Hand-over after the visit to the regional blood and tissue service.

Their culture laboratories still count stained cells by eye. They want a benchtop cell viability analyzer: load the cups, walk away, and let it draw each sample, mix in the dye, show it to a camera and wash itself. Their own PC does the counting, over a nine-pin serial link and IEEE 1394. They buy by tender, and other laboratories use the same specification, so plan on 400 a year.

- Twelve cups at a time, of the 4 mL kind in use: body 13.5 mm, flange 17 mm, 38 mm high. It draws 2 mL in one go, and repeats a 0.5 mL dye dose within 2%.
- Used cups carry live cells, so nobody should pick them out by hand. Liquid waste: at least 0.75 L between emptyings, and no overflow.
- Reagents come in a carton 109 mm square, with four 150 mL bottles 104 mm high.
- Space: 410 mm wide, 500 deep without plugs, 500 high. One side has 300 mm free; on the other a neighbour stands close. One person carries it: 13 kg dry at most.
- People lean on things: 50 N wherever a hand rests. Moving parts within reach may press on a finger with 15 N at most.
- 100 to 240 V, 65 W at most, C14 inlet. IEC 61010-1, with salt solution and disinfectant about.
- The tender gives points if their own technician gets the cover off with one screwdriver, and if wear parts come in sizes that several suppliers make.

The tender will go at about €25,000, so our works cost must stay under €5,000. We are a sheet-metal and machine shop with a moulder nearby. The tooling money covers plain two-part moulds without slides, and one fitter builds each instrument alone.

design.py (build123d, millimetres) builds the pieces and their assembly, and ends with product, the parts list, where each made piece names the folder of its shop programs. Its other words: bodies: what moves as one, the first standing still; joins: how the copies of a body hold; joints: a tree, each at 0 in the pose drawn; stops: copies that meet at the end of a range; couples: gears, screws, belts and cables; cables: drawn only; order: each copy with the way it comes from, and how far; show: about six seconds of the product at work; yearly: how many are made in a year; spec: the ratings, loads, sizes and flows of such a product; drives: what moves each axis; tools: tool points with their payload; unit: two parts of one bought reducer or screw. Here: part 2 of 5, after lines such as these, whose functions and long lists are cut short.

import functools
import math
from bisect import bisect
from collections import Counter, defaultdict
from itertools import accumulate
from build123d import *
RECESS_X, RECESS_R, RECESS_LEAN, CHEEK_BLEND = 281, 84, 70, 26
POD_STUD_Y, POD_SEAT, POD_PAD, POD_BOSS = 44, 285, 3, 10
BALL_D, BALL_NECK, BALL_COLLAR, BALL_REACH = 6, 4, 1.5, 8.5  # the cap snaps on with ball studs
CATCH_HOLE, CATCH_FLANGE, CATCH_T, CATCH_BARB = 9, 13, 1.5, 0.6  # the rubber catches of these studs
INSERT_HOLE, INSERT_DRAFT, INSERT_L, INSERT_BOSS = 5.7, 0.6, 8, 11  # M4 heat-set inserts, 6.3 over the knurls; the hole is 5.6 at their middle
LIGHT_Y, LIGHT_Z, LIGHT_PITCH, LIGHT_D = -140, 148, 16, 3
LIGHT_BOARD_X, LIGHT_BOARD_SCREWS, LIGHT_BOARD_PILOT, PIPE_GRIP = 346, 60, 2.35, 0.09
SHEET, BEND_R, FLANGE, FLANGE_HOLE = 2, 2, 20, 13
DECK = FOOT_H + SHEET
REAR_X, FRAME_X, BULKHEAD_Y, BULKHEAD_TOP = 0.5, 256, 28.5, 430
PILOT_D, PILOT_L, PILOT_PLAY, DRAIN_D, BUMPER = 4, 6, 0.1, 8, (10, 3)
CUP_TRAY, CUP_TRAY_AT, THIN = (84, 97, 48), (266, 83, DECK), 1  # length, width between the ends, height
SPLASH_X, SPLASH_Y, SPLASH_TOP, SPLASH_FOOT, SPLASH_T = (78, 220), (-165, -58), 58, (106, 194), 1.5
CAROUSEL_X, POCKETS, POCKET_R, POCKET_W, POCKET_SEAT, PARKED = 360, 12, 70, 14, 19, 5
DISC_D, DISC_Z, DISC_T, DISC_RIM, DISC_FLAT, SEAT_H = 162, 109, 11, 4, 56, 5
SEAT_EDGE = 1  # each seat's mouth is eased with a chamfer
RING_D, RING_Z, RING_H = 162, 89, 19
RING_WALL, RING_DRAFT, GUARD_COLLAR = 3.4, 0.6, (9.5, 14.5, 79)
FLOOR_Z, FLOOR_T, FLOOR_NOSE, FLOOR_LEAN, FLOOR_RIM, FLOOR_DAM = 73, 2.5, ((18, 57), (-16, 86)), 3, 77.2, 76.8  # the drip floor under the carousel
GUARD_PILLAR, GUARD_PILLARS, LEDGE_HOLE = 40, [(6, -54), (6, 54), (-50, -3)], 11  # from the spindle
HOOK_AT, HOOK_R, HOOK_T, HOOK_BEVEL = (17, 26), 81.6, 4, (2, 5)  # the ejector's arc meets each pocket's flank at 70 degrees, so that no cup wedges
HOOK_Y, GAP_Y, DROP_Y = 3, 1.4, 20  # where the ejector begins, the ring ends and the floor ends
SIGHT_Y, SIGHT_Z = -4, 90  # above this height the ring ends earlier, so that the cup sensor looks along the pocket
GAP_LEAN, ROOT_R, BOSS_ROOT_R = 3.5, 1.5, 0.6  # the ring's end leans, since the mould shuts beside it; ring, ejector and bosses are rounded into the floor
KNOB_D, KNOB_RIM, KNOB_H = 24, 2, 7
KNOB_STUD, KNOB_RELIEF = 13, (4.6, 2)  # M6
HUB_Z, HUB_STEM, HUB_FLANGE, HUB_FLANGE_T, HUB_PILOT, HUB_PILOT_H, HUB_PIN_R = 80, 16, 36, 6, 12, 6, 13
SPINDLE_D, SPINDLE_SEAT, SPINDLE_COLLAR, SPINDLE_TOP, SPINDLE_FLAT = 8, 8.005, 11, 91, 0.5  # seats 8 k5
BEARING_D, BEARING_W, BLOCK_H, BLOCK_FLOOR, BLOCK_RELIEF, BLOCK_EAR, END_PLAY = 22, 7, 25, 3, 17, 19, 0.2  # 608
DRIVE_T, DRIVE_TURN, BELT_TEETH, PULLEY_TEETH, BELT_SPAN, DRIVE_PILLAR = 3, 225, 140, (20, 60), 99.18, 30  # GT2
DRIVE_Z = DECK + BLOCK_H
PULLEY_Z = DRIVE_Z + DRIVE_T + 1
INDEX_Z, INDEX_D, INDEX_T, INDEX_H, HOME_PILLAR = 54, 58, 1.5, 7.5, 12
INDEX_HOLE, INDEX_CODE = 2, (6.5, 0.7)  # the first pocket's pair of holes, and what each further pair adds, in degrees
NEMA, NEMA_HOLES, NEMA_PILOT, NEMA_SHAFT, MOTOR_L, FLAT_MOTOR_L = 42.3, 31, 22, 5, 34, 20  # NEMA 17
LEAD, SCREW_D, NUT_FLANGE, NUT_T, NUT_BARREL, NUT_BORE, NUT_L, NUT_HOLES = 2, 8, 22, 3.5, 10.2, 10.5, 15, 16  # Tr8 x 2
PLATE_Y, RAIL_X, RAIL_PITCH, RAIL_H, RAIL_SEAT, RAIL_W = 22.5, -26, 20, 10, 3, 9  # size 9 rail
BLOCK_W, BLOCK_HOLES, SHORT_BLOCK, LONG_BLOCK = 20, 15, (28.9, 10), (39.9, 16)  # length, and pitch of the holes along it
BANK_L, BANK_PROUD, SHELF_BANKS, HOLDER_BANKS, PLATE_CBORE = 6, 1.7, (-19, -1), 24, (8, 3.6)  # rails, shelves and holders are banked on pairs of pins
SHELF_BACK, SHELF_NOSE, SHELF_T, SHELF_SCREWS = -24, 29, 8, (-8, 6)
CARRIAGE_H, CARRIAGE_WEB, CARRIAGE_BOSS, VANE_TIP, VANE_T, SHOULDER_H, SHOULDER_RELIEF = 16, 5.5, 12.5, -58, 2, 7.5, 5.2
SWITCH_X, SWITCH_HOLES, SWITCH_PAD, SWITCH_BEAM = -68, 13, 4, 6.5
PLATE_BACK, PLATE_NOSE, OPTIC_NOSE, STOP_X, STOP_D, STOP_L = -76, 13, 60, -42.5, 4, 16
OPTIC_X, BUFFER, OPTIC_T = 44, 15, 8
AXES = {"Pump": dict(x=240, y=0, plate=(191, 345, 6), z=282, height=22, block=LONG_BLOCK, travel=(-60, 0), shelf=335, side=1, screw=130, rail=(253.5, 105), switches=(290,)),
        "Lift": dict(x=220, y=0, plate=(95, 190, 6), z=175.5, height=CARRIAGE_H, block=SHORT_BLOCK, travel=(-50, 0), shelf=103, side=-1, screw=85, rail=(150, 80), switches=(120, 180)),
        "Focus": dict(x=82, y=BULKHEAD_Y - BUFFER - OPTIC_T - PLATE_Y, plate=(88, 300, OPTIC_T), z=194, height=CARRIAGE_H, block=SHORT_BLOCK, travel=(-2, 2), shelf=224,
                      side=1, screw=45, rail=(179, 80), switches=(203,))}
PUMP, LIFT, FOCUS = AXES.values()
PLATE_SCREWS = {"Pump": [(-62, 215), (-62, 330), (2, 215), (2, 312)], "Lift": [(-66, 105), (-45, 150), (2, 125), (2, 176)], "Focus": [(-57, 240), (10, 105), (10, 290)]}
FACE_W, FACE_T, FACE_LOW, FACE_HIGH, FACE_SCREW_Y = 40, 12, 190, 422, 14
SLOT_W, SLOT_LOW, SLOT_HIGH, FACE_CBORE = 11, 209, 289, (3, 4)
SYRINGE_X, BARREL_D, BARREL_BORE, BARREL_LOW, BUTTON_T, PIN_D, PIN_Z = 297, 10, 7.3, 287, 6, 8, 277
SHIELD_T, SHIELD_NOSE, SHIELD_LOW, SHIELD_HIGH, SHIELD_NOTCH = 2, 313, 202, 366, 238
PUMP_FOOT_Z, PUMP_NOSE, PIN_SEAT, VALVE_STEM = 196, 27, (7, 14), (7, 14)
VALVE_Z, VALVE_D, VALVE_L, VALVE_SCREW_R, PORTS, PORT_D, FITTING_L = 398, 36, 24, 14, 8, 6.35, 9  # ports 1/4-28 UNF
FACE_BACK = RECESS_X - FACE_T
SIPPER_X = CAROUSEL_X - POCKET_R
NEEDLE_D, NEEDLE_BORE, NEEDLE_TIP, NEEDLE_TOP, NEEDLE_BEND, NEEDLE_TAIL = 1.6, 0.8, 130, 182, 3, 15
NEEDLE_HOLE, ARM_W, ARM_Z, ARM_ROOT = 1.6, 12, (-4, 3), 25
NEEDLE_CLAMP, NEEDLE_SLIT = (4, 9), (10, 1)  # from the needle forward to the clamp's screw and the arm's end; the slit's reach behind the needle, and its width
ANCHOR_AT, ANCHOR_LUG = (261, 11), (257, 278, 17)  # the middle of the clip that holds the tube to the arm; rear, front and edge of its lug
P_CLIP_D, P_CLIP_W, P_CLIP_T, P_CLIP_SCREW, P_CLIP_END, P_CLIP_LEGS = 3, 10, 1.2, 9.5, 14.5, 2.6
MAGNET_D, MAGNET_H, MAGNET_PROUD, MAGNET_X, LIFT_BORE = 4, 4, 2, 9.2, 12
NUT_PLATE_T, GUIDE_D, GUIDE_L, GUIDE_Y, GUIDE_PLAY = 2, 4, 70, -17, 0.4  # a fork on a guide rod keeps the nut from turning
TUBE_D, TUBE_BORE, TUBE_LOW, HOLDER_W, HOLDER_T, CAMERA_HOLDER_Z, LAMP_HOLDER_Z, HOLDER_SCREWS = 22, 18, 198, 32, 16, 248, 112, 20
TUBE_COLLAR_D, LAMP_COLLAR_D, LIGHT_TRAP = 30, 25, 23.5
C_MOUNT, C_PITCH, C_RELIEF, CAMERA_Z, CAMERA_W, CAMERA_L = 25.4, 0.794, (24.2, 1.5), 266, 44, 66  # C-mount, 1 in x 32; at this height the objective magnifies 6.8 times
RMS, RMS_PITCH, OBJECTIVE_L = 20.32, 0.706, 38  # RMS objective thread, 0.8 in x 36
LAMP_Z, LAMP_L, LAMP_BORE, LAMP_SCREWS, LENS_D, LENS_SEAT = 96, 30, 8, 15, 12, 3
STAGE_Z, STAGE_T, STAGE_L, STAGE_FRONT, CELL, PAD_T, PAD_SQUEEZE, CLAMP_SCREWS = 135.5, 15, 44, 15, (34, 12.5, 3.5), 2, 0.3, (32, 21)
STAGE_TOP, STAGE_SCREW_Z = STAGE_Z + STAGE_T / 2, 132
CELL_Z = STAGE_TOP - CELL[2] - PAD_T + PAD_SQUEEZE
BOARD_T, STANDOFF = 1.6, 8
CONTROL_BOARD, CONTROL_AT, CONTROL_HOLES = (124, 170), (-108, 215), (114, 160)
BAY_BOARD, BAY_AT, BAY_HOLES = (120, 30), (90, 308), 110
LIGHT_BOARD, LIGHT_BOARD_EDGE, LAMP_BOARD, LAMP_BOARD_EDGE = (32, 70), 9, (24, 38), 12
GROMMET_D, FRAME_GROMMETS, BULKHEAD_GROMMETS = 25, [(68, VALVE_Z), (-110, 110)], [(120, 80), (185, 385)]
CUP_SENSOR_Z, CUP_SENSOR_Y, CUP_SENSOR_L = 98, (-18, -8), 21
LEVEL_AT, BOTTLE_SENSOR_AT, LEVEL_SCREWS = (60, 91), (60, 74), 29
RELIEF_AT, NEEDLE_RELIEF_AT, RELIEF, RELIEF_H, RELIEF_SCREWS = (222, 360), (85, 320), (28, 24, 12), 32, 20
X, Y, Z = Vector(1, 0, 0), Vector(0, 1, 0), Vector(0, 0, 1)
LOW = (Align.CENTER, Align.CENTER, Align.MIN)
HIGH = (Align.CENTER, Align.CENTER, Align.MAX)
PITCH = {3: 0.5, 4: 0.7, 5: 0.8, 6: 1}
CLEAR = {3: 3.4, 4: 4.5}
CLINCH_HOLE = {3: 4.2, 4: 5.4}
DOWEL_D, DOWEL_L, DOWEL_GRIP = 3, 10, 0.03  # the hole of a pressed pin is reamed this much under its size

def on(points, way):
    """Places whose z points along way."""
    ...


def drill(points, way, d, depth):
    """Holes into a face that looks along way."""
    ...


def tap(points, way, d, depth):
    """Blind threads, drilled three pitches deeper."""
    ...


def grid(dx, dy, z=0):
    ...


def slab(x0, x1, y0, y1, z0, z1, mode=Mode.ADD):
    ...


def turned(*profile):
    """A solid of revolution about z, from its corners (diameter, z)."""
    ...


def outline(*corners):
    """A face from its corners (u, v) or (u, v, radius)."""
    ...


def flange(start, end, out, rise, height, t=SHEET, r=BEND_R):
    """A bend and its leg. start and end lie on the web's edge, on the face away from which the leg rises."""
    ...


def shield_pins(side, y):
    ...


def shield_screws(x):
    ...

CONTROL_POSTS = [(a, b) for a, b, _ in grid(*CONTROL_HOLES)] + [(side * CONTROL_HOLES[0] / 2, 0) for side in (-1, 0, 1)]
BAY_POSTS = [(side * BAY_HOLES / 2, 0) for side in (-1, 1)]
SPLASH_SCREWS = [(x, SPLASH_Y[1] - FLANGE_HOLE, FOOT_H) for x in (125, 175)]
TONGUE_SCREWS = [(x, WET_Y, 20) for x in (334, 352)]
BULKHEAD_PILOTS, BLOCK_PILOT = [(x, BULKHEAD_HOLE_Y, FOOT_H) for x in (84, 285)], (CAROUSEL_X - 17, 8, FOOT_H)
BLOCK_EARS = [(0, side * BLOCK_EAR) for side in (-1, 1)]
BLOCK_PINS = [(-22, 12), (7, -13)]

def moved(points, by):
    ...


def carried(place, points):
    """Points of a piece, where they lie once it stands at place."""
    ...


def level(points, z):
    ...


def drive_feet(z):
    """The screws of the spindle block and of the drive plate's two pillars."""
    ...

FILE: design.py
def make_splash_cover():
    """A wall and a roof between the wet parts and the mains supply."""
    (back, nose), (eaves, wall), setback = SPLASH_X, SPLASH_Y, 2 * SPLASH_T
    low, high = DECK + setback, SPLASH_TOP - setback
    with BuildPart() as cover:
        slab(back, nose, wall - SPLASH_T, wall, low, high)
        add(flange((back, wall, high), (nose, wall, high), Z, -Y, wall - eaves, SPLASH_T, SPLASH_T))
        add(flange((SPLASH_FOOT[0], wall, low), (SPLASH_FOOT[1], wall, low), -Z, -Y, FLANGE, SPLASH_T, SPLASH_T))
        drill(level(SPLASH_SCREWS, DECK), -Z, CLINCH_HOLE[4], SPLASH_T)
    return cover.part


# ---- Carousel

HUB_H = DISC_Z - HUB_Z
HUB_SET_Z, INDEX_SET_Z, HOME_R, HOME_TURN = 5, 4.5, 39, 165
HOME_AT = Location((0, 0, 0), (0, 0, HOME_TURN)) * Location((HOME_R, 0, 0), (0, 0, 180))
SWITCH_SEATS = [(0, side * SWITCH_HOLES / 2, SWITCH_PAD) for side in (-1, 1)]
SWITCH_REACH = 13.5  # from the screws to the beam
MOTOR_HOLES = grid(NEMA_HOLES, NEMA_HOLES)
BELT_WAY = Location((0, 0, 0), (0, 0, DRIVE_TURN))
BEARING_Z = (DECK + BLOCK_FLOOR, DRIVE_Z - END_PLAY - BEARING_W)


def pocket_slots(width):
    with BuildSketch(mode=Mode.PRIVATE) as slots:
        with PolarLocations(POCKET_R + 10, POCKETS):
            SlotCenterToCenter(20, width)
    return slots.sketch


def make_carousel_disc():
    rim = DISC_D / 2
    with BuildPart() as disc:
        with BuildSketch(Plane.XZ):
            with BuildLine():
                Polyline((rim, DISC_RIM), (rim, 0), (HUB_PILOT / 2 + 0.55, 0), (HUB_PILOT / 2 + 0.05, 0.5), (HUB_PILOT / 2 + 0.05, DISC_T), (DISC_FLAT, DISC_T))
                TangentArc((DISC_FLAT, DISC_T), (rim, DISC_RIM), tangent=(1, 0))
            make_face()
        ledges = split(revolve(axis=Axis.Z), Plane.XY.offset(SEAT_H), keep=Keep.BOTTOM, mode=Mode.PRIVATE)
        extrude(pocket_slots(POCKET_SEAT), amount=DISC_T, mode=Mode.SUBTRACT)
        chamfer([edge for edge in disc.edges(Select.NEW) if edge.geom_type != GeomType.LINE and (edge @ 0.5).Z > DISC_RIM], SEAT_EDGE)
        add(ledges)
        extrude(pocket_slots(POCKET_W), amount=DISC_T, mode=Mode.SUBTRACT)
        drill([(HUB_PIN_R, 0, 0)], -Z, 3.2, 5)
    return disc.part


def make_centre_cap():
    neck, relief = KNOB_RELIEF
    with BuildPart() as cap:
        add(turned((0, KNOB_H), (1, KNOB_H), (KNOB_D, KNOB_RIM), (KNOB_D, 0), (neck, 0), (neck, -relief), (6, -relief), (6, 0.8 - KNOB_STUD), (4.4, -KNOB_STUD), (0, -KNOB_STUD)))
    return cap.part


def make_carousel_hub():
    seat, top = HUB_H - HUB_FLANGE_T, HUB_H + HUB_PILOT_H
    with BuildPart() as hub:
        add(turned((SPINDLE_D + 0.8, 0), (HUB_STEM - 1, 0), (HUB_STEM, 0.5), (HUB_STEM, seat), (HUB_FLANGE, seat), (HUB_FLANGE, HUB_H), (HUB_PILOT, HUB_H), (HUB_PILOT, top - 0.5),
                   (HUB_PILOT - 1, top), (0, top), (0, SPINDLE_TOP - HUB_Z), (SPINDLE_D, SPINDLE_TOP - HUB_Z), (SPINDLE_D, 0.4)))
        tap([(0, 0, top)], Z, 6, 11)
        drill([(HUB_PIN_R, 0, HUB_H)], Z, DOWEL_D - DOWEL_GRIP, HUB_FLANGE_T)
        drill([(HUB_STEM / 2, 0, HUB_SET_Z)], X, 4, HUB_STEM / 2)
    return hub.part


def make_index_disc():
    """Each pocket has a hole for the home switch's beam."""
    first, step = INDEX_CODE
    angles = [HOME_TURN + 360 * k / POCKETS - back for k in range(POCKETS) for back in (0, first + k * step)]
    with BuildPart() as disc:
        add(turned((SPINDLE_D + 0.8, 0), (INDEX_D, 0), (INDEX_D, INDEX_T), (HUB_STEM, INDEX_T), (HUB_STEM, INDEX_H), (SPINDLE_D, INDEX_H), (SPINDLE_D, 0.4)))
        drill([Vector(HOME_R - SWITCH_REACH, 0, INDEX_T).rotate(Axis.Z, angle) for angle in angles], Z, INDEX_HOLE, INDEX_T)
        drill([(HUB_STEM / 2, 0, INDEX_SET_Z)], X, 3, HUB_STEM / 2)
    return disc.part


def make_spindle():
    low, high, top = BEARING_W, BEARING_Z[1] - BEARING_Z[0], SPINDLE_TOP - BEARING_Z[0]
    slip, flat = SPINDLE_D - 0.03, PULLEY_Z - BEARING_Z[0]
    with BuildPart() as spindle:
        add(turned((0, 0), (SPINDLE_D - 1, 0), (SPINDLE_SEAT, 0.5), (SPINDLE_SEAT, low), (SPINDLE_COLLAR, low), (SPINDLE_COLLAR, high), (SPINDLE_SEAT, high), (SPINDLE_SEAT, high + BEARING_W + 1),
                   (slip, high + BEARING_W + 1.5), (slip, top - 0.5), (slip - 1, top), (0, top)))
        slab(SPINDLE_D / 2 - SPINDLE_FLAT, SPINDLE_D, -5, 5, flat, top, Mode.SUBTRACT)  # for the set screws of pulley, index disc and hub
    return spindle.part


def make_spindle_block():
    """It stands on the pan, and its flat side is screwed to the bulkhead's tongue."""
    half, end, arm = BEARING_D / 2 + 2.5, BLOCK_EAR + 5, TONGUE_SCREWS[0][0] - CAROUSEL_X - 5
    with BuildPart() as block:
        with BuildSketch():
            add(outline((arm, BULKHEAD_Y, 1), (arm, 16, 5), (-6, -end, 5), (6, -end, 5), (half, -8, 10), (half, 8, 10), (6, BULKHEAD_Y, 3)))
        extrude(amount=BLOCK_H)
        add(turned((0, 0), (BLOCK_RELIEF, 0), (BLOCK_RELIEF, BLOCK_FLOOR), (BEARING_D, BLOCK_FLOOR), (BEARING_D, BLOCK_H - 0.4), (BEARING_D + 0.8, BLOCK_H), (0, BLOCK_H)), mode=Mode.SUBTRACT)
        tap(level(BLOCK_EARS, 0), -Z, 4, 8)
        tap(level(BLOCK_EARS, BLOCK_H), Z, 4, 8)
        drill(level(BLOCK_EARS, BLOCK_H), Z, 4 - PITCH[4], BLOCK_H)
        tap(moved(TONGUE_SCREWS, Vector(-CAROUSEL_X, -SHEET, -DECK)), Y, 4, 8)
        drill([(BLOCK_PILOT[0] - CAROUSEL_X, BLOCK_PILOT[1], 0)], -Z, PILOT_D + PILOT_PLAY, PILOT_L)
        for d, deeper in ((DOWEL_D - DOWEL_GRIP, 1), (DOWEL_D - 0.2, 2)):  # reamed, and drilled
            drill(level(BLOCK_PINS, BLOCK_H), Z, d, DOWEL_L - DRIVE_T + deeper)
    return block.part


def make_drive_plate():
    wide, nose = DRIVE_PILLAR + 7, BELT_SPAN + NEMA / 2 + 2
    motor_end = carried(BELT_WAY, [(BELT_SPAN - 6, wide), (BELT_SPAN + 6, wide), (nose, 20), (nose, -20), (BELT_SPAN + 6, -wide), (BELT_SPAN - 6, -wide)])
    x, y = GUARD_PILLARS[1]
    with BuildPart() as plate:
        with BuildSketch():
            add(outline((-46, 22, 10), (x - 8, y + 8, 6), (x + 9, y + 8, 6), (x + 9, -y - 6, 10), *[(u, v, 5) for u, v, _ in motor_end]))
            with Locations(BELT_WAY * Location((BELT_SPAN, 0))):  # the motor slides 1.5 either way to tension the belt
                SlotCenterToCenter(3, NEMA_PILOT + 0.4, mode=Mode.SUBTRACT)
                with Locations(*MOTOR_HOLES):
                    SlotCenterToCenter(3, CLEAR[3], mode=Mode.SUBTRACT)
        extrude(amount=DRIVE_T)
        drill([(0, 0, 0)], -Z, 18, DRIVE_T)  # its rim keeps the upper bearing's outer ring down
        drill(moved(drive_feet(0), -X * CAROUSEL_X), -Z, CLEAR[4], DRIVE_T)
        drill(level(BLOCK_PINS, 0), -Z, DOWEL_D + 2 * PILOT_PLAY, DRIVE_T)
        drill(level(GUARD_PILLARS, 0), -Z, CLINCH_HOLE[4], DRIVE_T)
        drill(level(carried(HOME_AT, SWITCH_SEATS), 0), -Z, CLEAR[3], DRIVE_T)
    return plate.part


RING_TOP, FLOOR_TOP, GUARD_SEAT = RING_Z + RING_H, FLOOR_Z + FLOOR_T, DRIVE_Z + DRIVE_T + GUARD_PILLAR


def ring_d(z, wall=0.0):
    return RING_D - 2 * wall - 2 * (RING_TOP - z) * math.tan(math.radians(RING_DRAFT))


def hook_body(wall=0.0):
    """All that lies behind the ejector's face; its bevel leaves a cup's flange nothing to land on. With a wall, all behind its back."""
    (bevel, fall), slant = HOOK_BEVEL, (RING_TOP - FLOOR_Z) * math.tan(math.radians(RING_DRAFT))
    corners = [(wall, FLOOR_Z), (wall - slant, RING_TOP)] if wall else [(0, FLOOR_Z), (slant, RING_TOP - fall), (slant + bevel, RING_TOP)]
    return Location(HOOK_AT) * turned((0, FLOOR_Z), *[(2 * (HOOK_R - back), z) for back, z in corners], (0, RING_TOP))


def rear_quarter(near):
    """The plan of the quarter behind the carousel in which the cups leave, from that y on."""
    return outline((-RING_D, near), (-POCKET_R / 2, near), (-POCKET_R / 2, RING_D), (-RING_D, RING_D))


def ring_gap():
    """The gap through which the cups leave, in three steps; the ejector stands in it."""
    with BuildPart(mode=Mode.PRIVATE) as gap:
        for near, low in ((SIGHT_Y, SIGHT_Z), (GAP_Y, FLOOR_RIM), (DROP_Y, FLOOR_Z)):
            with BuildSketch(Plane.XY.offset(low)):
                add(rear_quarter(near))
            extrude(amount=RING_TOP - FLOOR_Z, taper=-GAP_LEAN)
    return gap.part


def floor_nose(back=0.0):
    """All that lies ahead of the floor, whose corners stay behind the front's cheeks."""
    (nose, half), (tail, wide) = FLOOR_NOSE
    side = [(nose - back, half - back / 2), (tail - back, wide - back / 2), (RING_D, RING_D)]
    return outline(*[(x, -y) for x, y in side], *side[::-1])


@functools.cache
def guard_body():
    """The guard ring as one solid, with all that is formed from below."""
    bore, _, collar = GUARD_COLLAR
    with BuildPart(mode=Mode.PRIVATE) as body:
        add(turned((0, RING_TOP), (RING_D, RING_TOP), (ring_d(FLOOR_TOP), FLOOR_TOP), (ring_d(FLOOR_TOP) - 2 * FLOOR_T, FLOOR_Z), (bore + 0.2, FLOOR_Z), (bore, collar), (0, collar)))
        with BuildSketch(Plane.XY.offset(FLOOR_Z)):  # ahead of the floor only the ring stands out
            add(floor_nose())
        extrude(amount=RING_Z - FLOOR_Z, taper=FLOOR_LEAN, mode=Mode.SUBTRACT)
        with Locations(*level(GUARD_PILLARS, FLOOR_Z)):  # sockets for the pillars' heads
            Cone(4.6, 4.2, GUARD_SEAT - FLOOR_Z, align=LOW, mode=Mode.SUBTRACT)
        drill(level(GUARD_PILLARS, GUARD_SEAT + FLOOR_T), Z, CLEAR[4], FLOOR_T)
    return body.part


def guard_room():
    """The room inside the guard ring, less its collar, its ejector and its bosses, and rounded at the floor."""
    _, boss, collar = GUARD_COLLAR
    with BuildPart(mode=Mode.PRIVATE) as room:
        add(turned((0, collar), (boss, collar), (boss + 0.2, FLOOR_TOP), (ring_d(FLOOR_TOP, RING_WALL), FLOOR_TOP), (ring_d(RING_TOP, RING_WALL), RING_TOP), (0, RING_TOP)))
        with BuildPart(mode=Mode.SUBTRACT):  # the ejector, and the floor's rim behind it
            with BuildSketch(Plane.XY.offset(FLOOR_Z)):
                add(rear_quarter(HOOK_Y))
            extrude(amount=RING_TOP - FLOOR_Z, taper=RING_DRAFT)
            add(hook_body(), mode=Mode.INTERSECT)
            with BuildSketch(Plane.XY.offset(FLOOR_Z)):
                add(rear_quarter(DROP_Y - FLOOR_T))
            extrude(amount=RING_TOP - FLOOR_Z, taper=RING_DRAFT)
            add(hook_body(HOOK_T), mode=Mode.SUBTRACT)
        fillet(room.edges().group_by(Axis.Z)[0], ROOT_R)
        with Locations(*level(GUARD_PILLARS, FLOOR_TOP)):
            Cone(7, 6.6, GUARD_SEAT - FLOOR_Z, align=LOW, mode=Mode.SUBTRACT)
        fillet(room.edges(Select.LAST).group_by(Axis.Z)[0], BOSS_ROOT_R)
    return room.part


def make_guard_ring():
    """The ring keeps the cups in their pockets. Its floor catches drips, and its ejector wipes each used cup out of the carousel."""
    with BuildPart() as guard:
        add(guard_body())
        add(guard_room(), mode=Mode.SUBTRACT)
        with BuildPart():  # a dam; what the floor can't hold runs off here, ahead of the front's slot
            with BuildSketch(Plane.XY.offset(FLOOR_Z)):
                add(floor_nose(FLOOR_T))
            extrude(amount=FLOOR_DAM - FLOOR_Z)
            add(guard_body(), mode=Mode.INTERSECT)
        with BuildPart(mode=Mode.SUBTRACT):
            add(ring_gap())
            add(hook_body(), mode=Mode.SUBTRACT)
    return guard.part


# ---- Screw axes

BLOCK_Y = PLATE_Y - RAIL_H
NUT_SCREWS = grid(NUT_HOLES / math.sqrt(2), NUT_HOLES / math.sqrt(2))
MAGNETS = [(side * MAGNET_X, 0) for side in (-1, 1)]
SHELF_THREAD = 9.5


def rail_holes(length):
    count = (length - 10) // RAIL_PITCH + 1
    return [(k - (count - 1) / 2) * RAIL_PITCH for k in range(count)]


def rail_seats(axis, y):
    return [(RAIL_X, y, axis["rail"][0] + z) for z in rail_holes(axis["rail"][1])]


def block_seats(axis):
    return [(RAIL_X + u, BLOCK_Y - CARRIAGE_WEB, z) for u, z, _ in grid(BLOCK_HOLES, axis["block"][1])]


def switch_seats(axis, y):
    return [(SWITCH_X, y, z + side * SWITCH_HOLES / 2) for z in axis["switches"] for side in (-1, 1)]


def stop_seats(axis, y):
    return [(STOP_X, y, axis["z"] + end + side * (axis["height"] + STOP_D) / 2) for side, end in zip((-1, 1), axis["travel"])]


def shelf_seats(z, y):
    return [(u, y, z) for u in SHELF_SCREWS]


def holder_seats(z, y):
    return [(OPTIC_X + side * HOLDER_SCREWS / 2, y, z) for side in (-1, 1)]


def sunk_seats(name):
    """The screws that come through an axis plate from behind, in counterbores."""
    y = PLATE_Y + PLATE_CBORE[1]
    more = {"Pump": shelf_seats(PUMP_FOOT_Z, y), "Lift": [], "Focus": [p for z in (LAMP_HOLDER_Z, CAMERA_HOLDER_Z) for p in holder_seats(z, y)]}
    return shelf_seats(AXES[name]["shelf"], y) + more[name]


def bank_seats(name, y):
    """Pairs of pins beside the rail, and along the shelves, the holders and the stage."""
    axis, r = AXES[name], DOWEL_D / 2
    (middle, length), shelves = axis["rail"], [axis["shelf"] - axis["side"] * (SHELF_T / 2 + r)] + [PUMP_FOOT_Z + SHELF_T / 2 + r] * (name == "Pump")
    holders = [LAMP_HOLDER_Z - HOLDER_T / 2, STAGE_Z - STAGE_T / 2, CAMERA_HOLDER_Z - HOLDER_T / 2] * (name == "Focus")
    return [*((RAIL_X - RAIL_W / 2 - r, y, middle + side * (length - RAIL_PITCH) / 2) for side in (-1, 1)), *((u, y, z) for z in shelves for u in SHELF_BANKS),
            *((OPTIC_X + side * HOLDER_BANKS / 2, y, z - r) for z in holders for side in (-1, 1))]

def axis_plate(name, corners):
    axis = AXES[name]
    t = axis["plate"][2]
    with BuildPart() as plate:
        with BuildSketch(Plane.XZ.offset(-PLATE_Y - t)):
            add(outline(*[(u, z, 3) for u, z in corners]))
        extrude(amount=t)
        drill(rail_seats(axis, PLATE_Y) + switch_seats(axis, PLATE_Y), -Y, 3, t)  # M3
        drill([(u, PLATE_Y, z) for u, z in PLATE_SCREWS[name]] + holder_seats(STAGE_SCREW_Z, PLATE_Y) * (name == "Focus"), -Y, 4, t)  # M4
        drill(bank_seats(name, PLATE_Y), -Y, DOWEL_D - DOWEL_GRIP, t)
        drill(stop_seats(axis, PLATE_Y), -Y, STOP_D - DOWEL_GRIP, t)
        cbore, left = PLATE_CBORE
        with Locations(*on(moved(sunk_seats(name), Y * (t - left)), Y)):
            CounterBoreHole(CLEAR[4] / 2, cbore / 2, t - left, t)
    return plate.part


def make_pump_plate():
    low, high, _ = PUMP["plate"]
    return axis_plate("Pump", [(PLATE_BACK, low + 12), (-52, low), (PLATE_NOSE, low), (PLATE_NOSE, high), (PLATE_BACK, high)])


def make_lift_plate():
    low, high, _ = LIFT["plate"]
    return axis_plate("Lift", [(PLATE_BACK, low), (PLATE_NOSE, low), (PLATE_NOSE, high + 0.5), (PLATE_BACK, high + 0.5)])


def make_optical_base():
    low, high, _ = FOCUS["plate"]
    return axis_plate("Focus", [(PLATE_BACK, 185), (-38, 135), (0, low + 8), (OPTIC_NOSE, low + 8), (OPTIC_NOSE, high), (0, high), (PLATE_BACK, 245)])


def make_motor_shelf():
    with BuildPart() as shelf:
        with BuildSketch():
            add(outline((SHELF_BACK, 1 - PLATE_Y, 3), (SHELF_NOSE, 1 - PLATE_Y, 1), (SHELF_NOSE, PLATE_Y), (SHELF_BACK, PLATE_Y)))
            Circle(NEMA_PILOT / 2 + 0.05, mode=Mode.SUBTRACT)
        extrude(amount=SHELF_T / 2, both=True)
        drill(level(MOTOR_HOLES, SHELF_T / 2), Z, CLEAR[3], SHELF_T)
        drill([(0, GUIDE_Y, SHELF_T / 2)], Z, GUIDE_D - DOWEL_GRIP, SHELF_T)  # for the lift's guide rod
        tap(shelf_seats(0, PLATE_Y), Y, 4, SHELF_THREAD)
        tap([(SHELF_NOSE, side * FACE_SCREW_Y, 0) for side in (-1, 1)], X, 3, 8)
    return shelf.part


def carriage(axis, *nose, bore=NUT_BORE, screws=NUT_SCREWS):
    """What the three carriages share: the nut's boss, the web on the rail's block, the shoulder that squares it there, and the vane for the switches."""
    front, wrap, vane, boss = BLOCK_Y - CARRIAGE_WEB, STOP_X - 2.5, PLATE_Y - SWITCH_BEAM, CARRIAGE_BOSS
    shoulder, crest, half = RAIL_X - BLOCK_W / 2, BLOCK_Y + SHOULDER_H, axis["height"] / 2
    with BuildPart(mode=Mode.PRIVATE) as body:
        with BuildSketch():
            add(outline((VANE_TIP, vane - VANE_T / 2), (wrap, vane - VANE_T / 2, 3.5), (wrap, front, 2), (-boss, front, 3), (-boss, -boss, 8), *nose, (shoulder, BLOCK_Y), (shoulder, crest),
                        (wrap + 3, crest), (wrap - 3, vane + VANE_T / 2, 5), (VANE_TIP, vane + VANE_T / 2)))
            with Locations((shoulder, BLOCK_Y + SHOULDER_RELIEF / 2)):
                Circle(SHOULDER_RELIEF / 2, mode=Mode.SUBTRACT)
            Circle(bore / 2, mode=Mode.SUBTRACT)
        extrude(amount=half, both=True)
        if screws:
            drill(level(screws, half), Z, CLEAR[3], 2 * half)
        drill(block_seats(axis), -Y, CLEAR[3], CARRIAGE_WEB)
    return body.part


def make_pump_carriage():
    boss, (d, length) = CARRIAGE_BOSS, PIN_SEAT
    with BuildPart() as part:
        add(carriage(PUMP, (boss, -boss, 8), (PUMP_NOSE, -d, 1), (PUMP_NOSE, d, 1), (boss, boss, 8)))
        for size, deeper in ((d, 0.5), (d - 0.2, 1.5)):  # reamed, and drilled
            drill([(PUMP_NOSE, 0, PIN_Z - PUMP["z"])], X, size, length + deeper)
    return part.part


def make_lift_carriage():
    boss, half, needle, (low, high) = CARRIAGE_BOSS, ARM_W / 2, SIPPER_X - LIFT["x"], ARM_Z
    rear, front, edge = ANCHOR_LUG[0] - LIFT["x"], ANCHOR_LUG[1] - LIFT["x"], ANCHOR_LUG[2]
    (bolt, nose), (slit, gap) = NEEDLE_CLAMP, NEEDLE_SLIT
    with BuildPart() as part:
        add(carriage(LIFT, (boss, -boss, 8), (boss + 8, -half, 8), (needle + nose, -half, 2), (needle + nose, half, 2), (front, half, 4), (front, edge, 3), (rear, edge, 3), (rear, half, 4),
                     (boss + 8, half, 8), (boss, boss, 8), bore=LIFT_BORE, screws=()))
        slab(ARM_ROOT, needle + 10, -boss, edge, -CARRIAGE_H / 2, low, Mode.SUBTRACT)
        slab(ARM_ROOT, needle + 10, -boss, edge, high, CARRIAGE_H / 2, Mode.SUBTRACT)
        drill(level(MAGNETS, -CARRIAGE_H / 2), -Z, MAGNET_D + 0.1, MAGNET_H - MAGNET_PROUD)
        drill([(needle, 0, high)], Z, NEEDLE_HOLE, high - low)
        slab(needle - slit, needle + 10, -gap / 2, gap / 2, -CARRIAGE_H / 2, CARRIAGE_H / 2, Mode.SUBTRACT)  # the needle is clamped at its depth
        for d, depth in ((3, ARM_W), (CLEAR[3], half)):  # M3 in the far jaw
            drill([(needle + bolt, -half, (low + high) / 2)], -Y, d, depth)
        drill([(ANCHOR_AT[0] + P_CLIP_SCREW - LIFT["x"], ANCHOR_AT[1], high)], Z, 4, high - low)  # M4
    return part.part


def make_nut_plate():
    """It is screwed to the lift's nut, and the carriage's magnets stand on it."""
    half, fork, tip = CARRIAGE_BOSS - 0.5, (GUIDE_D + GUIDE_PLAY) / 2, GUIDE_Y - GUIDE_D
    with BuildPart() as plate:
        with BuildSketch():
            add(outline((half, half - 1, 6), (-half, half - 1, 6), (-half, -7, 4), (-fork - 3, tip, 1), (fork + 3, tip, 1), (half, -7, 4)))
            Circle(NUT_BORE / 2, mode=Mode.SUBTRACT)
            with Locations((0, tip)):
                SlotCenterToCenter(2 * GUIDE_D + 1, 2 * fork, rotation=90, mode=Mode.SUBTRACT)
        extrude(amount=NUT_PLATE_T)
        drill(level(NUT_SCREWS, NUT_PLATE_T), Z, 3.2, NUT_PLATE_T)
    return plate.part


def make_focus_carriage():
    boss, ring = CARRIAGE_BOSS, TUBE_D / 2 + 4
    with BuildPart() as part:
        add(carriage(FOCUS, (OPTIC_X - 20, -boss, 10), (OPTIC_X - 10, -ring, 10), (OPTIC_X + ring, -ring, 12), (OPTIC_X + ring, ring, 12), (OPTIC_X - 10, ring, 10), (OPTIC_X - 20, boss, 10)))
        drill([(OPTIC_X, 0, CARRIAGE_H / 2)], Z, RMS, CARRIAGE_H)
        drill([(OPTIC_X, 0, CARRIAGE_H / 2)], Z, LIGHT_TRAP, 7)  # the lens tube dips in here, and shuts out stray light
    return part.part


# ---- Syringe pump and sipper

FACE_SCREWS = [(RECESS_X - FACE_CBORE[0], side * FACE_SCREW_Y, z) for z in (PUMP_FOOT_Z, PUMP["shelf"]) for side in (-1, 1)]
VALVE_MOTOR_SCREWS = [(RECESS_X - FACE_CBORE[1], y, VALVE_Z + z) for y, z, _ in MOTOR_HOLES]
VALVE_HOLES = [(side * VALVE_SCREW_R * math.cos(math.pi / PORTS), side * VALVE_SCREW_R * math.sin(math.pi / PORTS)) for side in (-1, 1)]
PIN_L = SYRINGE_X - BUTTON_T / 2 - PUMP["x"] - PUMP_NOSE


def make_pump_face():
    with BuildPart() as face:
        slab(FACE_BACK, RECESS_X, -FACE_W / 2, FACE_W / 2, FACE_LOW, FACE_HIGH)
        with BuildSketch(Plane.YZ.offset(FACE_BACK)):
            with Locations((0, (SLOT_LOW + SLOT_HIGH) / 2)):
                SlotOverall(SLOT_HIGH - SLOT_LOW, SLOT_W, rotation=90)
            with Locations((0, VALVE_Z)):  # centres motor and valve
                Circle(NEMA_PILOT / 2 + 0.05)
        extrude(amount=FACE_T, mode=Mode.SUBTRACT)
        for seats, depth in zip((FACE_SCREWS, VALVE_MOTOR_SCREWS), FACE_CBORE):
            with Locations(*on(moved(seats, X * depth), X)):
                CounterBoreHole(CLEAR[3] / 2, 3, depth, FACE_T)
        tap([(RECESS_X, y, VALVE_Z + z) for y, z in VALVE_HOLES], X, 3, 7.5)
        tap(shield_screws(RECESS_X), X, 4, 7)  # for the shield's pillars
        for side in (-1, 1):
            for d, deeper in ((DOWEL_D - DOWEL_GRIP, 1), (DOWEL_D - 0.2, 1.5)):  # reamed, and drilled
                drill(shield_pins(side, FACE_W / 2), Y * side, d, DOWEL_L - SHIELD_T + deeper)
    return face.part


def make_drive_pin():
    seat, length = PIN_SEAT[0] + DOWEL_GRIP, PIN_SEAT[1]  # pressed into the carriage
    with BuildPart() as pin:
        add(turned((0, -length), (seat - 1, -length), (seat, 1 - length), (seat, 0), (PIN_D, 0), (PIN_D, PIN_L - 0.4), (PIN_D - 0.8, PIN_L), (0, PIN_L)))
        tap([(0, 0, PIN_L)], Z, 3, 6)
    return pin.part


def make_sipper_needle():
    top = NEEDLE_TOP - NEEDLE_TIP
    with BuildPart() as needle:
        with BuildLine(Plane.XZ) as path:
            FilletPolyline((0, 0), (0, top), (-NEEDLE_TAIL, top), radius=NEEDLE_BEND)
        with BuildSketch():
            Circle(NEEDLE_D / 2)
            Circle(NEEDLE_BORE / 2, mode=Mode.SUBTRACT)
        sweep(path=path.wire())
    return needle.part


# ---- Optics

TUBE_L, TUBE_COLLAR, LAMP_COLLAR = CAMERA_Z - TUBE_LOW, CAMERA_HOLDER_Z + HOLDER_T / 2 - TUBE_LOW, LAMP_HOLDER_Z + HOLDER_T / 2 - LAMP_Z
LAMP_HOLES = [(side * LAMP_SCREWS / 2, 0) for side in (-1, 1)]
CELL_PLAY, CELL_CORNER, SLEEVE_SLOT, SLEEVE_DROP = 0.3, 2.2, 7, 1.5


def make_lens_tube():
    d, (root, relief) = TUBE_D - 0.05, C_RELIEF
    with BuildPart() as tube:
        add(turned((TUBE_BORE, 0), (d - 1, 0), (d, 0.5), (d, TUBE_COLLAR), (TUBE_COLLAR_D, TUBE_COLLAR), (TUBE_COLLAR_D, TUBE_L), (root, TUBE_L), (root, TUBE_L + relief), (C_MOUNT, TUBE_L + relief),
                   (C_MOUNT, TUBE_L + 3.9), (root, TUBE_L + 4.5), (TUBE_BORE, TUBE_L + 4.5)))
    return tube.part


def make_lamp_housing():
    d = TUBE_D - 0.05
    with BuildPart() as housing:
        add(turned((LAMP_BORE, 0), (d - 1, 0), (d, 0.5), (d, LAMP_COLLAR), (LAMP_COLLAR_D, LAMP_COLLAR), (LAMP_COLLAR_D, LAMP_L), (LENS_D + 0.1, LAMP_L), (LENS_D + 0.1, LAMP_L - LENS_SEAT), (LAMP_BORE, LAMP_L - LENS_SEAT)))
        tap(level(LAMP_HOLES, 0), -Z, 3, 6)
    return housing.part


def make_tube_holder():
    half = HOLDER_W / 2
    with BuildPart() as holder:
        with BuildSketch():
            add(outline((-half, -half, 8), (half, -half, 8), (half, PLATE_Y), (-half, PLATE_Y)))
        extrude(amount=HOLDER_T / 2, both=True)
        add(turned((0, -HOLDER_T / 2), (TUBE_D, -HOLDER_T / 2), (TUBE_D, HOLDER_T / 2 - 0.4), (TUBE_D + 0.8, HOLDER_T / 2), (0, HOLDER_T / 2)), mode=Mode.SUBTRACT)
        tap(moved(holder_seats(0, PLATE_Y), -X * OPTIC_X), Y, 4, SHELF_THREAD)
        drill([(0, -half, 0)], -Y, 4, half)  # M4, for the set screw
    return holder.part


def make_cell_stage():
    half = STAGE_L / 2
    with BuildPart() as stage:
        with BuildSketch():
            add(outline((-half, -STAGE_FRONT, 3), (half, -STAGE_FRONT, 3), (half, PLATE_Y), (-half, PLATE_Y)))
            Circle(LAMP_BORE / 2, mode=Mode.SUBTRACT)
        extrude(amount=STAGE_T / 2, both=True)
        with BuildSketch(Plane.XY.offset(CELL_Z - STAGE_Z)):
            RectangleRounded(CELL[0] + CELL_PLAY, CELL[1] + CELL_PLAY, CELL_CORNER)
        extrude(amount=STAGE_T, mode=Mode.SUBTRACT)
        slab(-half, half, -SLEEVE_SLOT / 2, SLEEVE_SLOT / 2, CELL_Z - STAGE_Z - SLEEVE_DROP, STAGE_T / 2, Mode.SUBTRACT)
        tap(grid(*CLAMP_SCREWS, STAGE_T / 2), Z, 3, 6)
        drill(moved(holder_seats(STAGE_SCREW_Z - STAGE_Z, PLATE_Y), -X * OPTIC_X), Y, CLEAR[4], PLATE_Y + STAGE_FRONT)  # two screws from the front, so that it slides out with the cell
    return stage.part


def make_cell_clamp():
    with BuildPart() as clamp:
        with BuildSketch():
            RectangleRounded(STAGE_L - 2, 2 * STAGE_FRONT, 3)
            Circle(6, mode=Mode.SUBTRACT)
            with GridLocations(STAGE_L, 0, 2, 1):  # clears the sleeves
                RectangleRounded(STAGE_L - CELL[0], SLEEVE_SLOT, 1, mode=Mode.SUBTRACT)
        extrude(amount=THIN)
        drill(grid(*CLAMP_SCREWS, THIN), Z, CLEAR[3], THIN)
    return clamp.part


def make_cell_pad():
    with BuildPart() as pad:
        with BuildSketch():
            RectangleRounded(CELL[0] - 0.5, CELL[1] - 0.5, CELL_CORNER)
            Circle(LAMP_BORE / 2, mode=Mode.SUBTRACT)
        extrude(amount=PAD_T)
    return pad.part


# ---- Boards

LIGHT_POSTS = [(0, side * LIGHT_BOARD_SCREWS / 2) for side in (-1, 1)]
LIGHT_BOARD_MIDDLE, LAMP_BOARD_MIDDLE = (LIGHT_BOARD[0] / 2 - LIGHT_BOARD_EDGE, 0), (0, LAMP_BOARD_EDGE - LAMP_BOARD[1] / 2)
BOARD_HOLE, BOARD_CORNER = 3.2, 2


def bare_board(size, holes, middle=(0, 0)):
    with BuildPart() as board:
        with BuildSketch():
            with Locations(middle):
                RectangleRounded(*size, BOARD_CORNER)
            with Locations(*holes):
                Circle(BOARD_HOLE / 2, mode=Mode.SUBTRACT)
        extrude(amount=BOARD_T)
    return board.part


def make_control_board():
    return bare_board(CONTROL_BOARD, CONTROL_POSTS)


def make_bay_board():
    return bare_board(BAY_BOARD, BAY_POSTS)


def make_light_board():
    return bare_board(LIGHT_BOARD, LIGHT_POSTS, LIGHT_BOARD_MIDDLE)


def make_lamp_board():
    return bare_board(LAMP_BOARD, LAMP_HOLES, LAMP_BOARD_MIDDLE)


# ---- Standard parts


def screw(profile, d, length, socket, top, depth):
    """A screw from the corners of its head, with a hexagon socket."""
    with BuildPart() as part:
        add(turned((0, -length), (0.77 * d, -length), (d, 0.12 * d - length), *profile, (0, top)))
        with BuildSketch(Plane.XY.offset(top)):
            RegularPolygon(socket / 2, 6, major_radius=False)
        extrude(amount=-depth, mode=Mode.SUBTRACT)
    return part.part


def make_cap_screw(length, d=3):  # ISO 4762
    head = 1.5 * d + 1
    return screw([(d, 0), (head, 0), (head, 0.9 * d), (head - 0.5, d)], d, length, d / 2 + 1, d, d / 2 + 0.1)


def make_button_screw(d, length):  # ISO 7380
    return screw([(d, 0), (1.9 * d, 0), (1.9 * d, 0.08 * d), (1.6 * d, 0.3 * d), (0.85 * d, 0.55 * d)], d, length, d / 2 + 0.5, 0.55 * d, 0.35 * d)


def make_set_screw(d, length):  # ISO 4026
    return screw([(d, 0)], d, length, d / 2, 0, 1.6)


def make_pan_screw(d, length, head, height, tip):  # ISO 7045 and ISO 7049
    with BuildPart() as part:
        with BuildSketch(Plane.XZ):
            with BuildLine():
                Polyline((0, height), (0, -length), (tip[0] / 2, -length), (d / 2, tip[1] - length), (d / 2, 0), (head / 2, 0), (head / 2, 0.45 * height))
                TangentArc((0, height), (head / 2, 0.45 * height), tangent=(1, 0))
            make_face()
        revolve(axis=Axis.Z)
        with BuildSketch(Plane.XY.offset(height)):
            Rectangle(0.55 * head, 0.12 * head)
            Rectangle(0.12 * head, 0.55 * head)
        extrude(amount=-0.6 * height, mode=Mode.SUBTRACT)
    return part.part


def make_thumb_screw():
    with BuildPart() as part:
        add(turned((0, -11), (3, -11), (3, 0), (5.5, 0), (5.5, 2), (7.5, 2), (7.5, 6.5), (6.5, 7), (0, 7)))
        with Locations((0, 0, 2)):
            with PolarLocations(3.85, 16):
                Cylinder(0.35, 5, align=LOW, mode=Mode.SUBTRACT)
    return part.part


def hexagon(flats, height):
    with BuildPart(mode=Mode.PRIVATE) as bar:
        with BuildSketch():
            RegularPolygon(flats / 2, 6, major_radius=False)
        extrude(amount=height)
    return bar.part


def make_nut(d, flats, height):
    """A nut, or a pillar that is tapped through."""
    with BuildPart() as nut:
        add(hexagon(flats, height))
        drill([(0, 0, height)], Z, d, height)
    return nut.part


def make_lock_nut():  # ISO 10511, M4
    with BuildPart() as nut:
        add(make_nut(4, 7, 3.2))
        add(turned((4, 3.2), (6.6, 3.2), (5.6, 5), (4, 5)))
    return nut.part


def make_pillar(length):
    with BuildPart() as pillar:
        add(hexagon(7, length))
        Cylinder(2, length + 6, align=LOW)
        drill([(0, 0, 0)], -Z, 4, 9)
    return pillar.part


def make_clinch_nut(d, body, height):
    return turned((d, -0.9), (CLINCH_HOLE[d], -0.9), (CLINCH_HOLE[d], 0), (body, 0), (body, height), (d, height))


def make_sleeve(bore, d, low, high):
    return turned((bore, low), (d, low), (d, high), (bore, high))


def make_pin(d, length):
    return turned((0, 0), (0.8 * d, 0), (d, 0.1 * d), (d, length - 0.1 * d), (0.8 * d, length), (0, length))


def make_stud(d, length):
    return turned((0, 0), (d, 0), (d, length - 0.12 * d), (0.77 * d, length), (0, length))


def make_foot(d, height):
    return turned((0, 0), (d, 0), (0.84 * d, -height), (0, -height))


def make_insert():
    """Drawn as it sits in its hole; the knurls melt 0.35 further into the wall."""
    d = INSERT_HOLE + 0.05
    return turned((4, 0), (d, 0), (d - 2 * INSERT_L * math.tan(math.radians(INSERT_DRAFT)), -INSERT_L), (4, -INSERT_L))


def make_ball_stud():
    """Its collar stands on z = 0, and its thread points to -z."""
    with BuildPart() as stud:
        add(make_stud(4, 6), rotation=(180, 0, 0))
        add(hexagon(7, BALL_COLLAR))
        Cylinder(BALL_NECK / 2, BALL_REACH, align=LOW)
        with Locations((0, 0, BALL_REACH)):
            Sphere(BALL_D / 2)
    return stud.part


def make_catch():
    """A rubber grommet whose throat closes behind a stud's ball."""
    throat, room = BALL_COLLAR + CATCH_T - BALL_REACH + math.sqrt(BALL_D ** 2 - BALL_NECK ** 2) / 2, BALL_D + 0.2
    return turned((BALL_NECK + 1, CATCH_T), (CATCH_FLANGE, CATCH_T), (CATCH_FLANGE, 0), (CATCH_HOLE, 0), (CATCH_HOLE, -POD_PAD), (CATCH_HOLE + 2 * CATCH_BARB, -POD_PAD), (CATCH_HOLE - 0.5, -POD_PAD - 5),
                  (room, -POD_PAD - 5), (room, throat - 1), (BALL_NECK, throat), (BALL_NECK, 0))


def make_grommet():
    return turned((19, 2), (28, 2), (30, 0), (GROMMET_D, 0), (GROMMET_D, -SHEET), (28, -SHEET), (GROMMET_D, -SHEET - 2), (19, -SHEET - 2))


def make_rubber_mount():
    with BuildPart() as mount:
        add(turned((0, 0), (15, 0), (15, 1.5), (14, BUFFER / 2), (15, BUFFER - 1.5), (15, BUFFER), (4, BUFFER), (4, BUFFER + 10), (0, BUFFER + 10)))
        drill([(0, 0, 0)], -Z, 4, 5.5)
    return mount.part


# ---- Bought drives

PORT_X, PLUG_D = 6, 12
SHAFT_L, LEAD_Z = 24, 5.4
PLUNGER_TIP, SYRINGE_L = 94, VALVE_Z - VALVE_D / 2 - BARREL_LOW


def make_stepper(length, shaft, encoder=0):
    with BuildPart() as case:
        for top, tall, corner in ((0, 6, 4.5), (-6, length - 14, 6), (8 - length, 8, 4.5)):
            with BuildSketch(Plane.XY.offset(top)) as section:
                Rectangle(NEMA, NEMA)
                chamfer(section.vertices(), corner)
            extrude(amount=-tall)
        Cylinder(NEMA_PILOT / 2, 2, align=LOW)
        if encoder:
            Cylinder(15, length + encoder, align=HIGH)
        drill([(0, 0, 2)], Z, shaft + 0.2, 9)
        drill(MOTOR_HOLES, Z, 3, 4.5)
        slab(-7, 7, -NEMA / 2, 2 - NEMA / 2, LEAD_Z - length - 2.5, LEAD_Z - length + 2.5, Mode.SUBTRACT)  # socket
    return case.part


def make_stepper_shaft():
    with BuildPart() as shaft:
        add(turned((0, -6.8), (NEMA_SHAFT, -6.8), (NEMA_SHAFT, SHAFT_L - 0.3), (NEMA_SHAFT - 0.6, SHAFT_L), (0, SHAFT_L)))
        slab(NEMA_SHAFT / 2 - 0.5, NEMA_SHAFT, -3, 3, 4, SHAFT_L, Mode.SUBTRACT)
    return shaft.part


def make_lead_screw(length):
    return turned((0, -6.8), (SCREW_D, -6.8), (SCREW_D, length - 0.8), (SCREW_D - 1.6, length), (0, length))


def make_lead_nut():
    with BuildPart() as nut:
        add(make_sleeve(SCREW_D + 0.1, NUT_BARREL, -NUT_T - 1.5, NUT_L - NUT_T - 1.5))
        add(make_sleeve(NUT_BARREL - 1, NUT_FLANGE, -NUT_T, 0))
        drill(NUT_SCREWS, Z, 3, NUT_T)
    return nut.part


def rail_section(play):
    w, waist, h = RAIL_W / 2 + play, 3.7 + play, 6.5 + play
    half = [(w, -play), (w, 2.9), (waist, 3.8), (waist, 4.4), (w, 5.2), (w, h)]
    return outline(*half, *[(-u, v) for u, v in half[::-1]])


def make_rail(length):
    with BuildPart() as rail:
        with BuildSketch(Plane.YZ):
            add(rail_section(0))
        extrude(amount=length / 2, both=True)
        with Locations(*[(x, 0, 6.5) for x in rail_holes(length)]):
            CounterBoreHole(1.75, 3, 6.5 - RAIL_SEAT)
    return rail.part


def make_rail_block(length, holes):
    with BuildPart() as block:
        slab(5 - length / 2, length / 2 - 5, -BLOCK_W / 2, BLOCK_W / 2, 2, RAIL_H)
        slab(-length / 2, length / 2, 0.3 - BLOCK_W / 2, BLOCK_W / 2 - 0.3, 2, RAIL_H - 0.4)
        with BuildSketch(Plane.YZ):
            add(rail_section(0.15))
        extrude(amount=length, both=True, mode=Mode.SUBTRACT)
        drill(grid(holes, BLOCK_HOLES, RAIL_H), Z, 3, 3)
    return block.part


PITCH_R = [teeth / math.pi for teeth in PULLEY_TEETH]
BELT_LEAN = math.asin((PITCH_R[0] - PITCH_R[1]) / BELT_SPAN)
BELT_RUN = BELT_SPAN * math.cos(BELT_LEAN)
FIRST_GROOVE = [math.degrees(math.pi / 2 - BELT_LEAN + back / r) + 180 for back, r in zip((1, BELT_RUN - 1), PITCH_R)]


def belt_point(s, out):
    """The point that lies s along the belt from the top of the small pulley, and that far outside the pitch line."""
    (small, large), lean = PITCH_R, BELT_LEAN
    wrap = large * (math.pi - 2 * lean)
    if s < BELT_RUN:
        return (small + out) * math.sin(lean) + s * math.cos(lean), (small + out) * math.cos(lean) - s * math.sin(lean)
    if s < BELT_RUN + wrap:
        angle = math.pi / 2 - lean - (s - BELT_RUN) / large
        return BELT_SPAN + (large + out) * math.cos(angle), (large + out) * math.sin(angle)
    s -= BELT_RUN + wrap
    if s < BELT_RUN:
        return BELT_SPAN + (large + out) * math.sin(lean) - s * math.cos(lean), -(large + out) * math.cos(lean) - s * math.sin(lean)
    angle = lean - math.pi / 2 - (s - BELT_RUN) / small
    return (small + out) * math.cos(angle), (small + out) * math.sin(angle)


def make_timing_belt():
    tooth, back = ((-0.6, -0.254), (-0.35, -0.92), (0.35, -0.92), (0.6, -0.254)), 0.376
    a, b = belt_point(0, back), belt_point(BELT_RUN, back)
    with BuildPart() as belt:
        with BuildSketch():
            with BuildLine():
                Line(a, b)
                ThreePointArc(b, (BELT_SPAN + PITCH_R[1] + back, 0), (b[0], -b[1]))
                Line((b[0], -b[1]), (a[0], -a[1]))
                ThreePointArc((a[0], -a[1]), (-PITCH_R[0] - back, 0), a)
            make_face()
            add(outline(*[belt_point(2 * k + 1 + u, out) for k in range(BELT_TEETH) for u, out in tooth][::-1]), mode=Mode.SUBTRACT)
        extrude(amount=3, both=True)
    return belt.part


def make_pulley(teeth, bore, rim, hub, grub, first_groove):
    tip = teeth / math.pi - 0.254
    with BuildPart() as pulley:
        add(turned((bore, 0), (hub, 0), (hub, 7), (rim, 7), (rim, 8), (2 * tip - 2, 8), (2 * tip - 2, 15), (rim, 15), (rim, 16), (bore, 16)))
        with BuildSketch(Plane.XY.offset(8)):
            Circle(tip)
            Circle(bore / 2, mode=Mode.SUBTRACT)
            with PolarLocations(tip, teeth, first_groove):
                Polygon((0.3, 0.7), (-0.75, 0.45), (-0.75, -0.45), (0.3, -0.7), align=None, mode=Mode.SUBTRACT)
        extrude(amount=7)
        drill([(hub / 2, 0, 3.5)], X, grub, hub / 2)
    return pulley.part


def port_places(radius):
    """The valve's ports; the last one looks down, and takes in air."""
    return [Location((0, 0, 0), (0, 0, 45 + 360 * k / PORTS)) * Location((radius, 0, PORT_X), (0, 90, 0)) for k in range(PORTS)]


def make_valve_body():
    outlet = Location((VALVE_D / 2, 0, SYRINGE_X - RECESS_X), (0, 90, 0))
    with BuildPart() as body:
        add(turned((PLUG_D, -2), (NEMA_PILOT, -2), (NEMA_PILOT, 0), (VALVE_D, 0), (VALVE_D, VALVE_L - 1), (VALVE_D - 2, VALVE_L), (0, VALVE_L), (0, VALVE_L - 3), (PLUG_D, VALVE_L - 3)))
        with Locations(*port_places(VALVE_D / 2), outlet):
            Cylinder(PORT_D / 2, 5, align=HIGH, mode=Mode.SUBTRACT)
            Cylinder(0.75, VALVE_D / 2, align=HIGH, mode=Mode.SUBTRACT)
        drill([(-z, y, VALVE_L) for y, z in VALVE_HOLES], Z, 3.2, VALVE_L)
    return body.part


def make_valve_plug():
    """A channel in its skin joins one port to the groove that the syringe opens into."""
    groove, d = SYRINGE_X - RECESS_X, PLUG_D - 0.04
    with BuildPart() as plug:
        add(turned((0, 0), (d, 0), (d, groove - 0.75), (d - 2, groove - 0.75), (d - 2, groove + 0.75), (d, groove + 0.75), (d, VALVE_L - 3), (0, VALVE_L - 3)))
        with Locations(port_places(d / 2)[-2]):
            Box(groove - PORT_X + 0.75, 1.5, 2, align=(Align.MAX, Align.CENTER, Align.CENTER), mode=Mode.SUBTRACT)
            Cylinder(0.75, 2, mode=Mode.SUBTRACT)
        add(hexagon(*VALVE_STEM), mode=Mode.SUBTRACT)
    return plug.part


def make_valve_stem():
    """The steel stem takes the motor's flat, and spreads its torque over a hexagon in the plug."""
    with BuildPart() as stem:
        add(hexagon(*VALVE_STEM))
        with BuildSketch():
            Circle(NEMA_SHAFT / 2 + 0.02)
            split(bisect_by=Plane.YZ.offset(NEMA_SHAFT / 2 - 0.48), keep=Keep.BOTTOM)
        extrude(amount=SHAFT_L - FACE_T + 0.5, mode=Mode.SUBTRACT)
    return stem.part


# From the valve, to the flow cell or the needle, and to the waste
RELIEF_PORTS = [*(at for side in (-1, 1) for at in on([(0, side * RELIEF[1] / 2, RELIEF[2] / 2)], Y * side)), Location((0, 0, RELIEF_H))]


def make_relief_valve():
    """A tee with a spring-loaded cartridge; its inside is not drawn."""
    with BuildPart() as valve:
        Box(*RELIEF, align=LOW)
        Cylinder(RELIEF[2] / 2, RELIEF_H, align=LOW)
        with Locations(*RELIEF_PORTS):
            Cylinder(PORT_D / 2, 5, align=HIGH, mode=Mode.SUBTRACT)
            Cylinder(0.75, RELIEF[1] / 2, align=HIGH, mode=Mode.SUBTRACT)
        drill([(side * RELIEF_SCREWS / 2, 0, RELIEF[2]) for side in (-1, 1)], Z, CLEAR[3], RELIEF[2])
    return valve.part


def make_fitting():
    return turned((1.6, -5), (PORT_D, -5), (PORT_D, 2), (8, 2), (8, FITTING_L - 1), (6, FITTING_L), (1.6, FITTING_L))


def make_syringe_barrel():
    return make_sleeve(BARREL_BORE, BARREL_D, 0, SYRINGE_L - 8)


def make_syringe_head():
    glass = SYRINGE_L - 8
    return turned((1.5, glass), (BARREL_D, glass), (BARREL_D, glass - 5), (12, glass - 5), (12, SYRINGE_L - 1), (PORT_D, SYRINGE_L - 1), (PORT_D, SYRINGE_L + 5), (1.5, SYRINGE_L + 5))


def make_syringe_collar():
    return turned((5.4, -0.8), (12, -0.8), (12, 0), (11, 0), (11, 1.5), (12, 1.5), (12, 3), (BARREL_D, 3), (BARREL_D, 0), (5.4, 0))


def make_syringe_plunger():
    seal = BARREL_BORE - 0.04
    with BuildPart() as plunger:
        add(turned((0, 3), (5, 3), (5, PLUNGER_TIP - 6), (seal, PLUNGER_TIP - 6), (seal, PLUNGER_TIP), (0, PLUNGER_TIP)))
        Cylinder(5, BUTTON_T, rotation=(0, 90, 0))
        drill([(BUTTON_T / 2, 0, 0)], X, CLEAR[3], BUTTON_T)
    return plunger.part


# ---- Bought optics and sensors

CELL_PORT, CHAMBER, CAMERA_THREAD, DETECTOR_TUBE, LEVEL_H = 6, (26, 4, 0.1), 5, 8, 8


def make_flow_cell():
    length, width, height = CELL
    with BuildPart() as cell:
        Box(length, width, height)
        chamfer(cell.edges().filter_by(Axis.Z), 1.5)
        Cylinder(1.5, length + 2 * CELL_PORT, rotation=(0, 90, 0))
        for way in (X, -X):  # each port opens into one end of the chamber
            drill([way * (length / 2 + CELL_PORT)], way, 0.8, (length - CHAMBER[0]) / 2 + CELL_PORT + 1)
        Box(*CHAMBER, mode=Mode.SUBTRACT)  # the flat chamber that the camera looks through
    return cell.part


def make_tube_sleeve(port, grip):
    return turned((port, 0), (port + 1.8, 0), (port + 1.8, 2 * grip), (1.6, 2 * grip), (1.6, grip), (port, grip))


def make_objective():
    return turned((0, -OBJECTIVE_L + 0.5), (5, -OBJECTIVE_L + 0.5), (5, -OBJECTIVE_L), (10, -OBJECTIVE_L), (19, 7 - OBJECTIVE_L), (22, 7 - OBJECTIVE_L), (22, -6), (24, -6), (24, 0), (RMS, 0),
                  (RMS, 4.5), (14, 4.5), (14, -4), (0, -4))


def make_condenser():
    with BuildPart() as lens:
        with BuildSketch(Plane.XZ):
            with BuildLine():
                Polyline((0, 4.4), (0, 0), (LENS_D / 2, 0), (LENS_D / 2, 1.6))
                TangentArc((0, 4.4), (LENS_D / 2, 1.6), tangent=(1, 0))
            make_face()
        revolve(axis=Axis.Z)
    return lens.part


def make_camera():
    with BuildPart() as camera:
        with BuildSketch(Plane.XY.offset(13)):
            RectangleRounded(CAMERA_W, 29, 3)
        extrude(amount=CAMERA_L - 13)
        Cylinder(14.5, 13, align=LOW)
        drill([(0, 0, 0)], -Z, C_MOUNT, CAMERA_THREAD)
        drill([(0, 0, 0)], -Z, 16, 17.5)  # the sensor lies at the C-mount's flange distance
        slab(-6, 6, -3, 3, CAMERA_L - 2, CAMERA_L, Mode.SUBTRACT)  # IEEE 1394 socket
    return camera.part


def make_slotted_switch():
    with BuildPart() as switch:
        slab(-4, 4, -10, 10, 0, SWITCH_PAD)
        slab(-4, 16, -3, 3, 0, 2 * SWITCH_BEAM)
        slab(6, 16, -3, 3, SWITCH_PAD, 2 * SWITCH_BEAM - SWITCH_PAD, Mode.SUBTRACT)
        drill(SWITCH_SEATS, Z, 3.2, SWITCH_PAD)
    return switch.part


def make_cup_sensor():
    """It looks square at the cup below the needle, 6 away. Its two beams cross there, so that it is blind to the ejector and the hub behind."""
    with BuildPart() as sensor:
        slab(CUP_SENSOR_Y[0] - 4, 3, -5, 5, 0, 3)
        slab(-3, 3, -6, 6, 0, CUP_SENSOR_L)
        drill([(0, side * 3, CUP_SENSOR_L) for side in (-1, 1)], Z, 3, 0.5)  # the lenses stand one above the other, along the cup's wall
        drill([(y, 0, 3) for y in CUP_SENSOR_Y], Z, 3.2, 3)
    return sensor.part


def make_level_sensor():
    """It feels the liquid through the waste bottle's wall."""
    with BuildPart() as sensor:
        slab(-19, 19, -7, 7, 0, 3)
        slab(-10, 10, -7, 7, 0, LEVEL_H)
        drill([(side * LEVEL_SCREWS / 2, 0, 3) for side in (-1, 1)], Z, 3.2, 3)
    return sensor.part


def make_bottle_sensor():
    """It sees the waste bottle's wall only while the bottle stands in its nest."""
    with BuildPart() as sensor:
        add(make_level_sensor())
        drill([(side * 3, 0, LEVEL_H) for side in (-1, 1)], Z, 3, 0.5)
    return sensor.part

def make_liquid_detector():
    with BuildPart() as detector:
        slab(-6, 13, -8, 8, 0, 3)
        slab(-6, 5, -8, 8, 0, 12)
        slab(-0.85, 0.85, -8, 8, DETECTOR_TUBE - 0.85, 12, Mode.SUBTRACT)
        drill([(9, 0, 3)], Z, 3.2, 3)
    return detector.part


def make_light_pipe(length):
    return turned((0, 0.6), (2, 0.5), (LIGHT_D, 0), (LIGHT_D, -length), (0, -length))


# ---- Bought electrics

INLET_TABS = {"live": (-7, -15.5), "neutral": (7, -15.5), "earth": (0, -11.5), "live in": (-4, 10.5), "neutral in": (4, 10.5), "live out": (-4, 17.5), "neutral out": (4, 17.5)}
INLET_BEHIND, TAB_L, ROCKER_Y = 24, 8, 14
BOOT_L, BOOT_T, BOOT_GRIP, BOOT_COLLAR, BOOT_LANE, WIRE_LOW = 55, 1.6, 0.75, 9, 50, 12.5  # the boot is stretched on by a twentieth
TERMINALS = {name: 40.75 - 9.5 * k for k, name in enumerate(("live", "neutral", "earth", "spare 0 V", "0 V", "24 V", "spare 24 V"))}
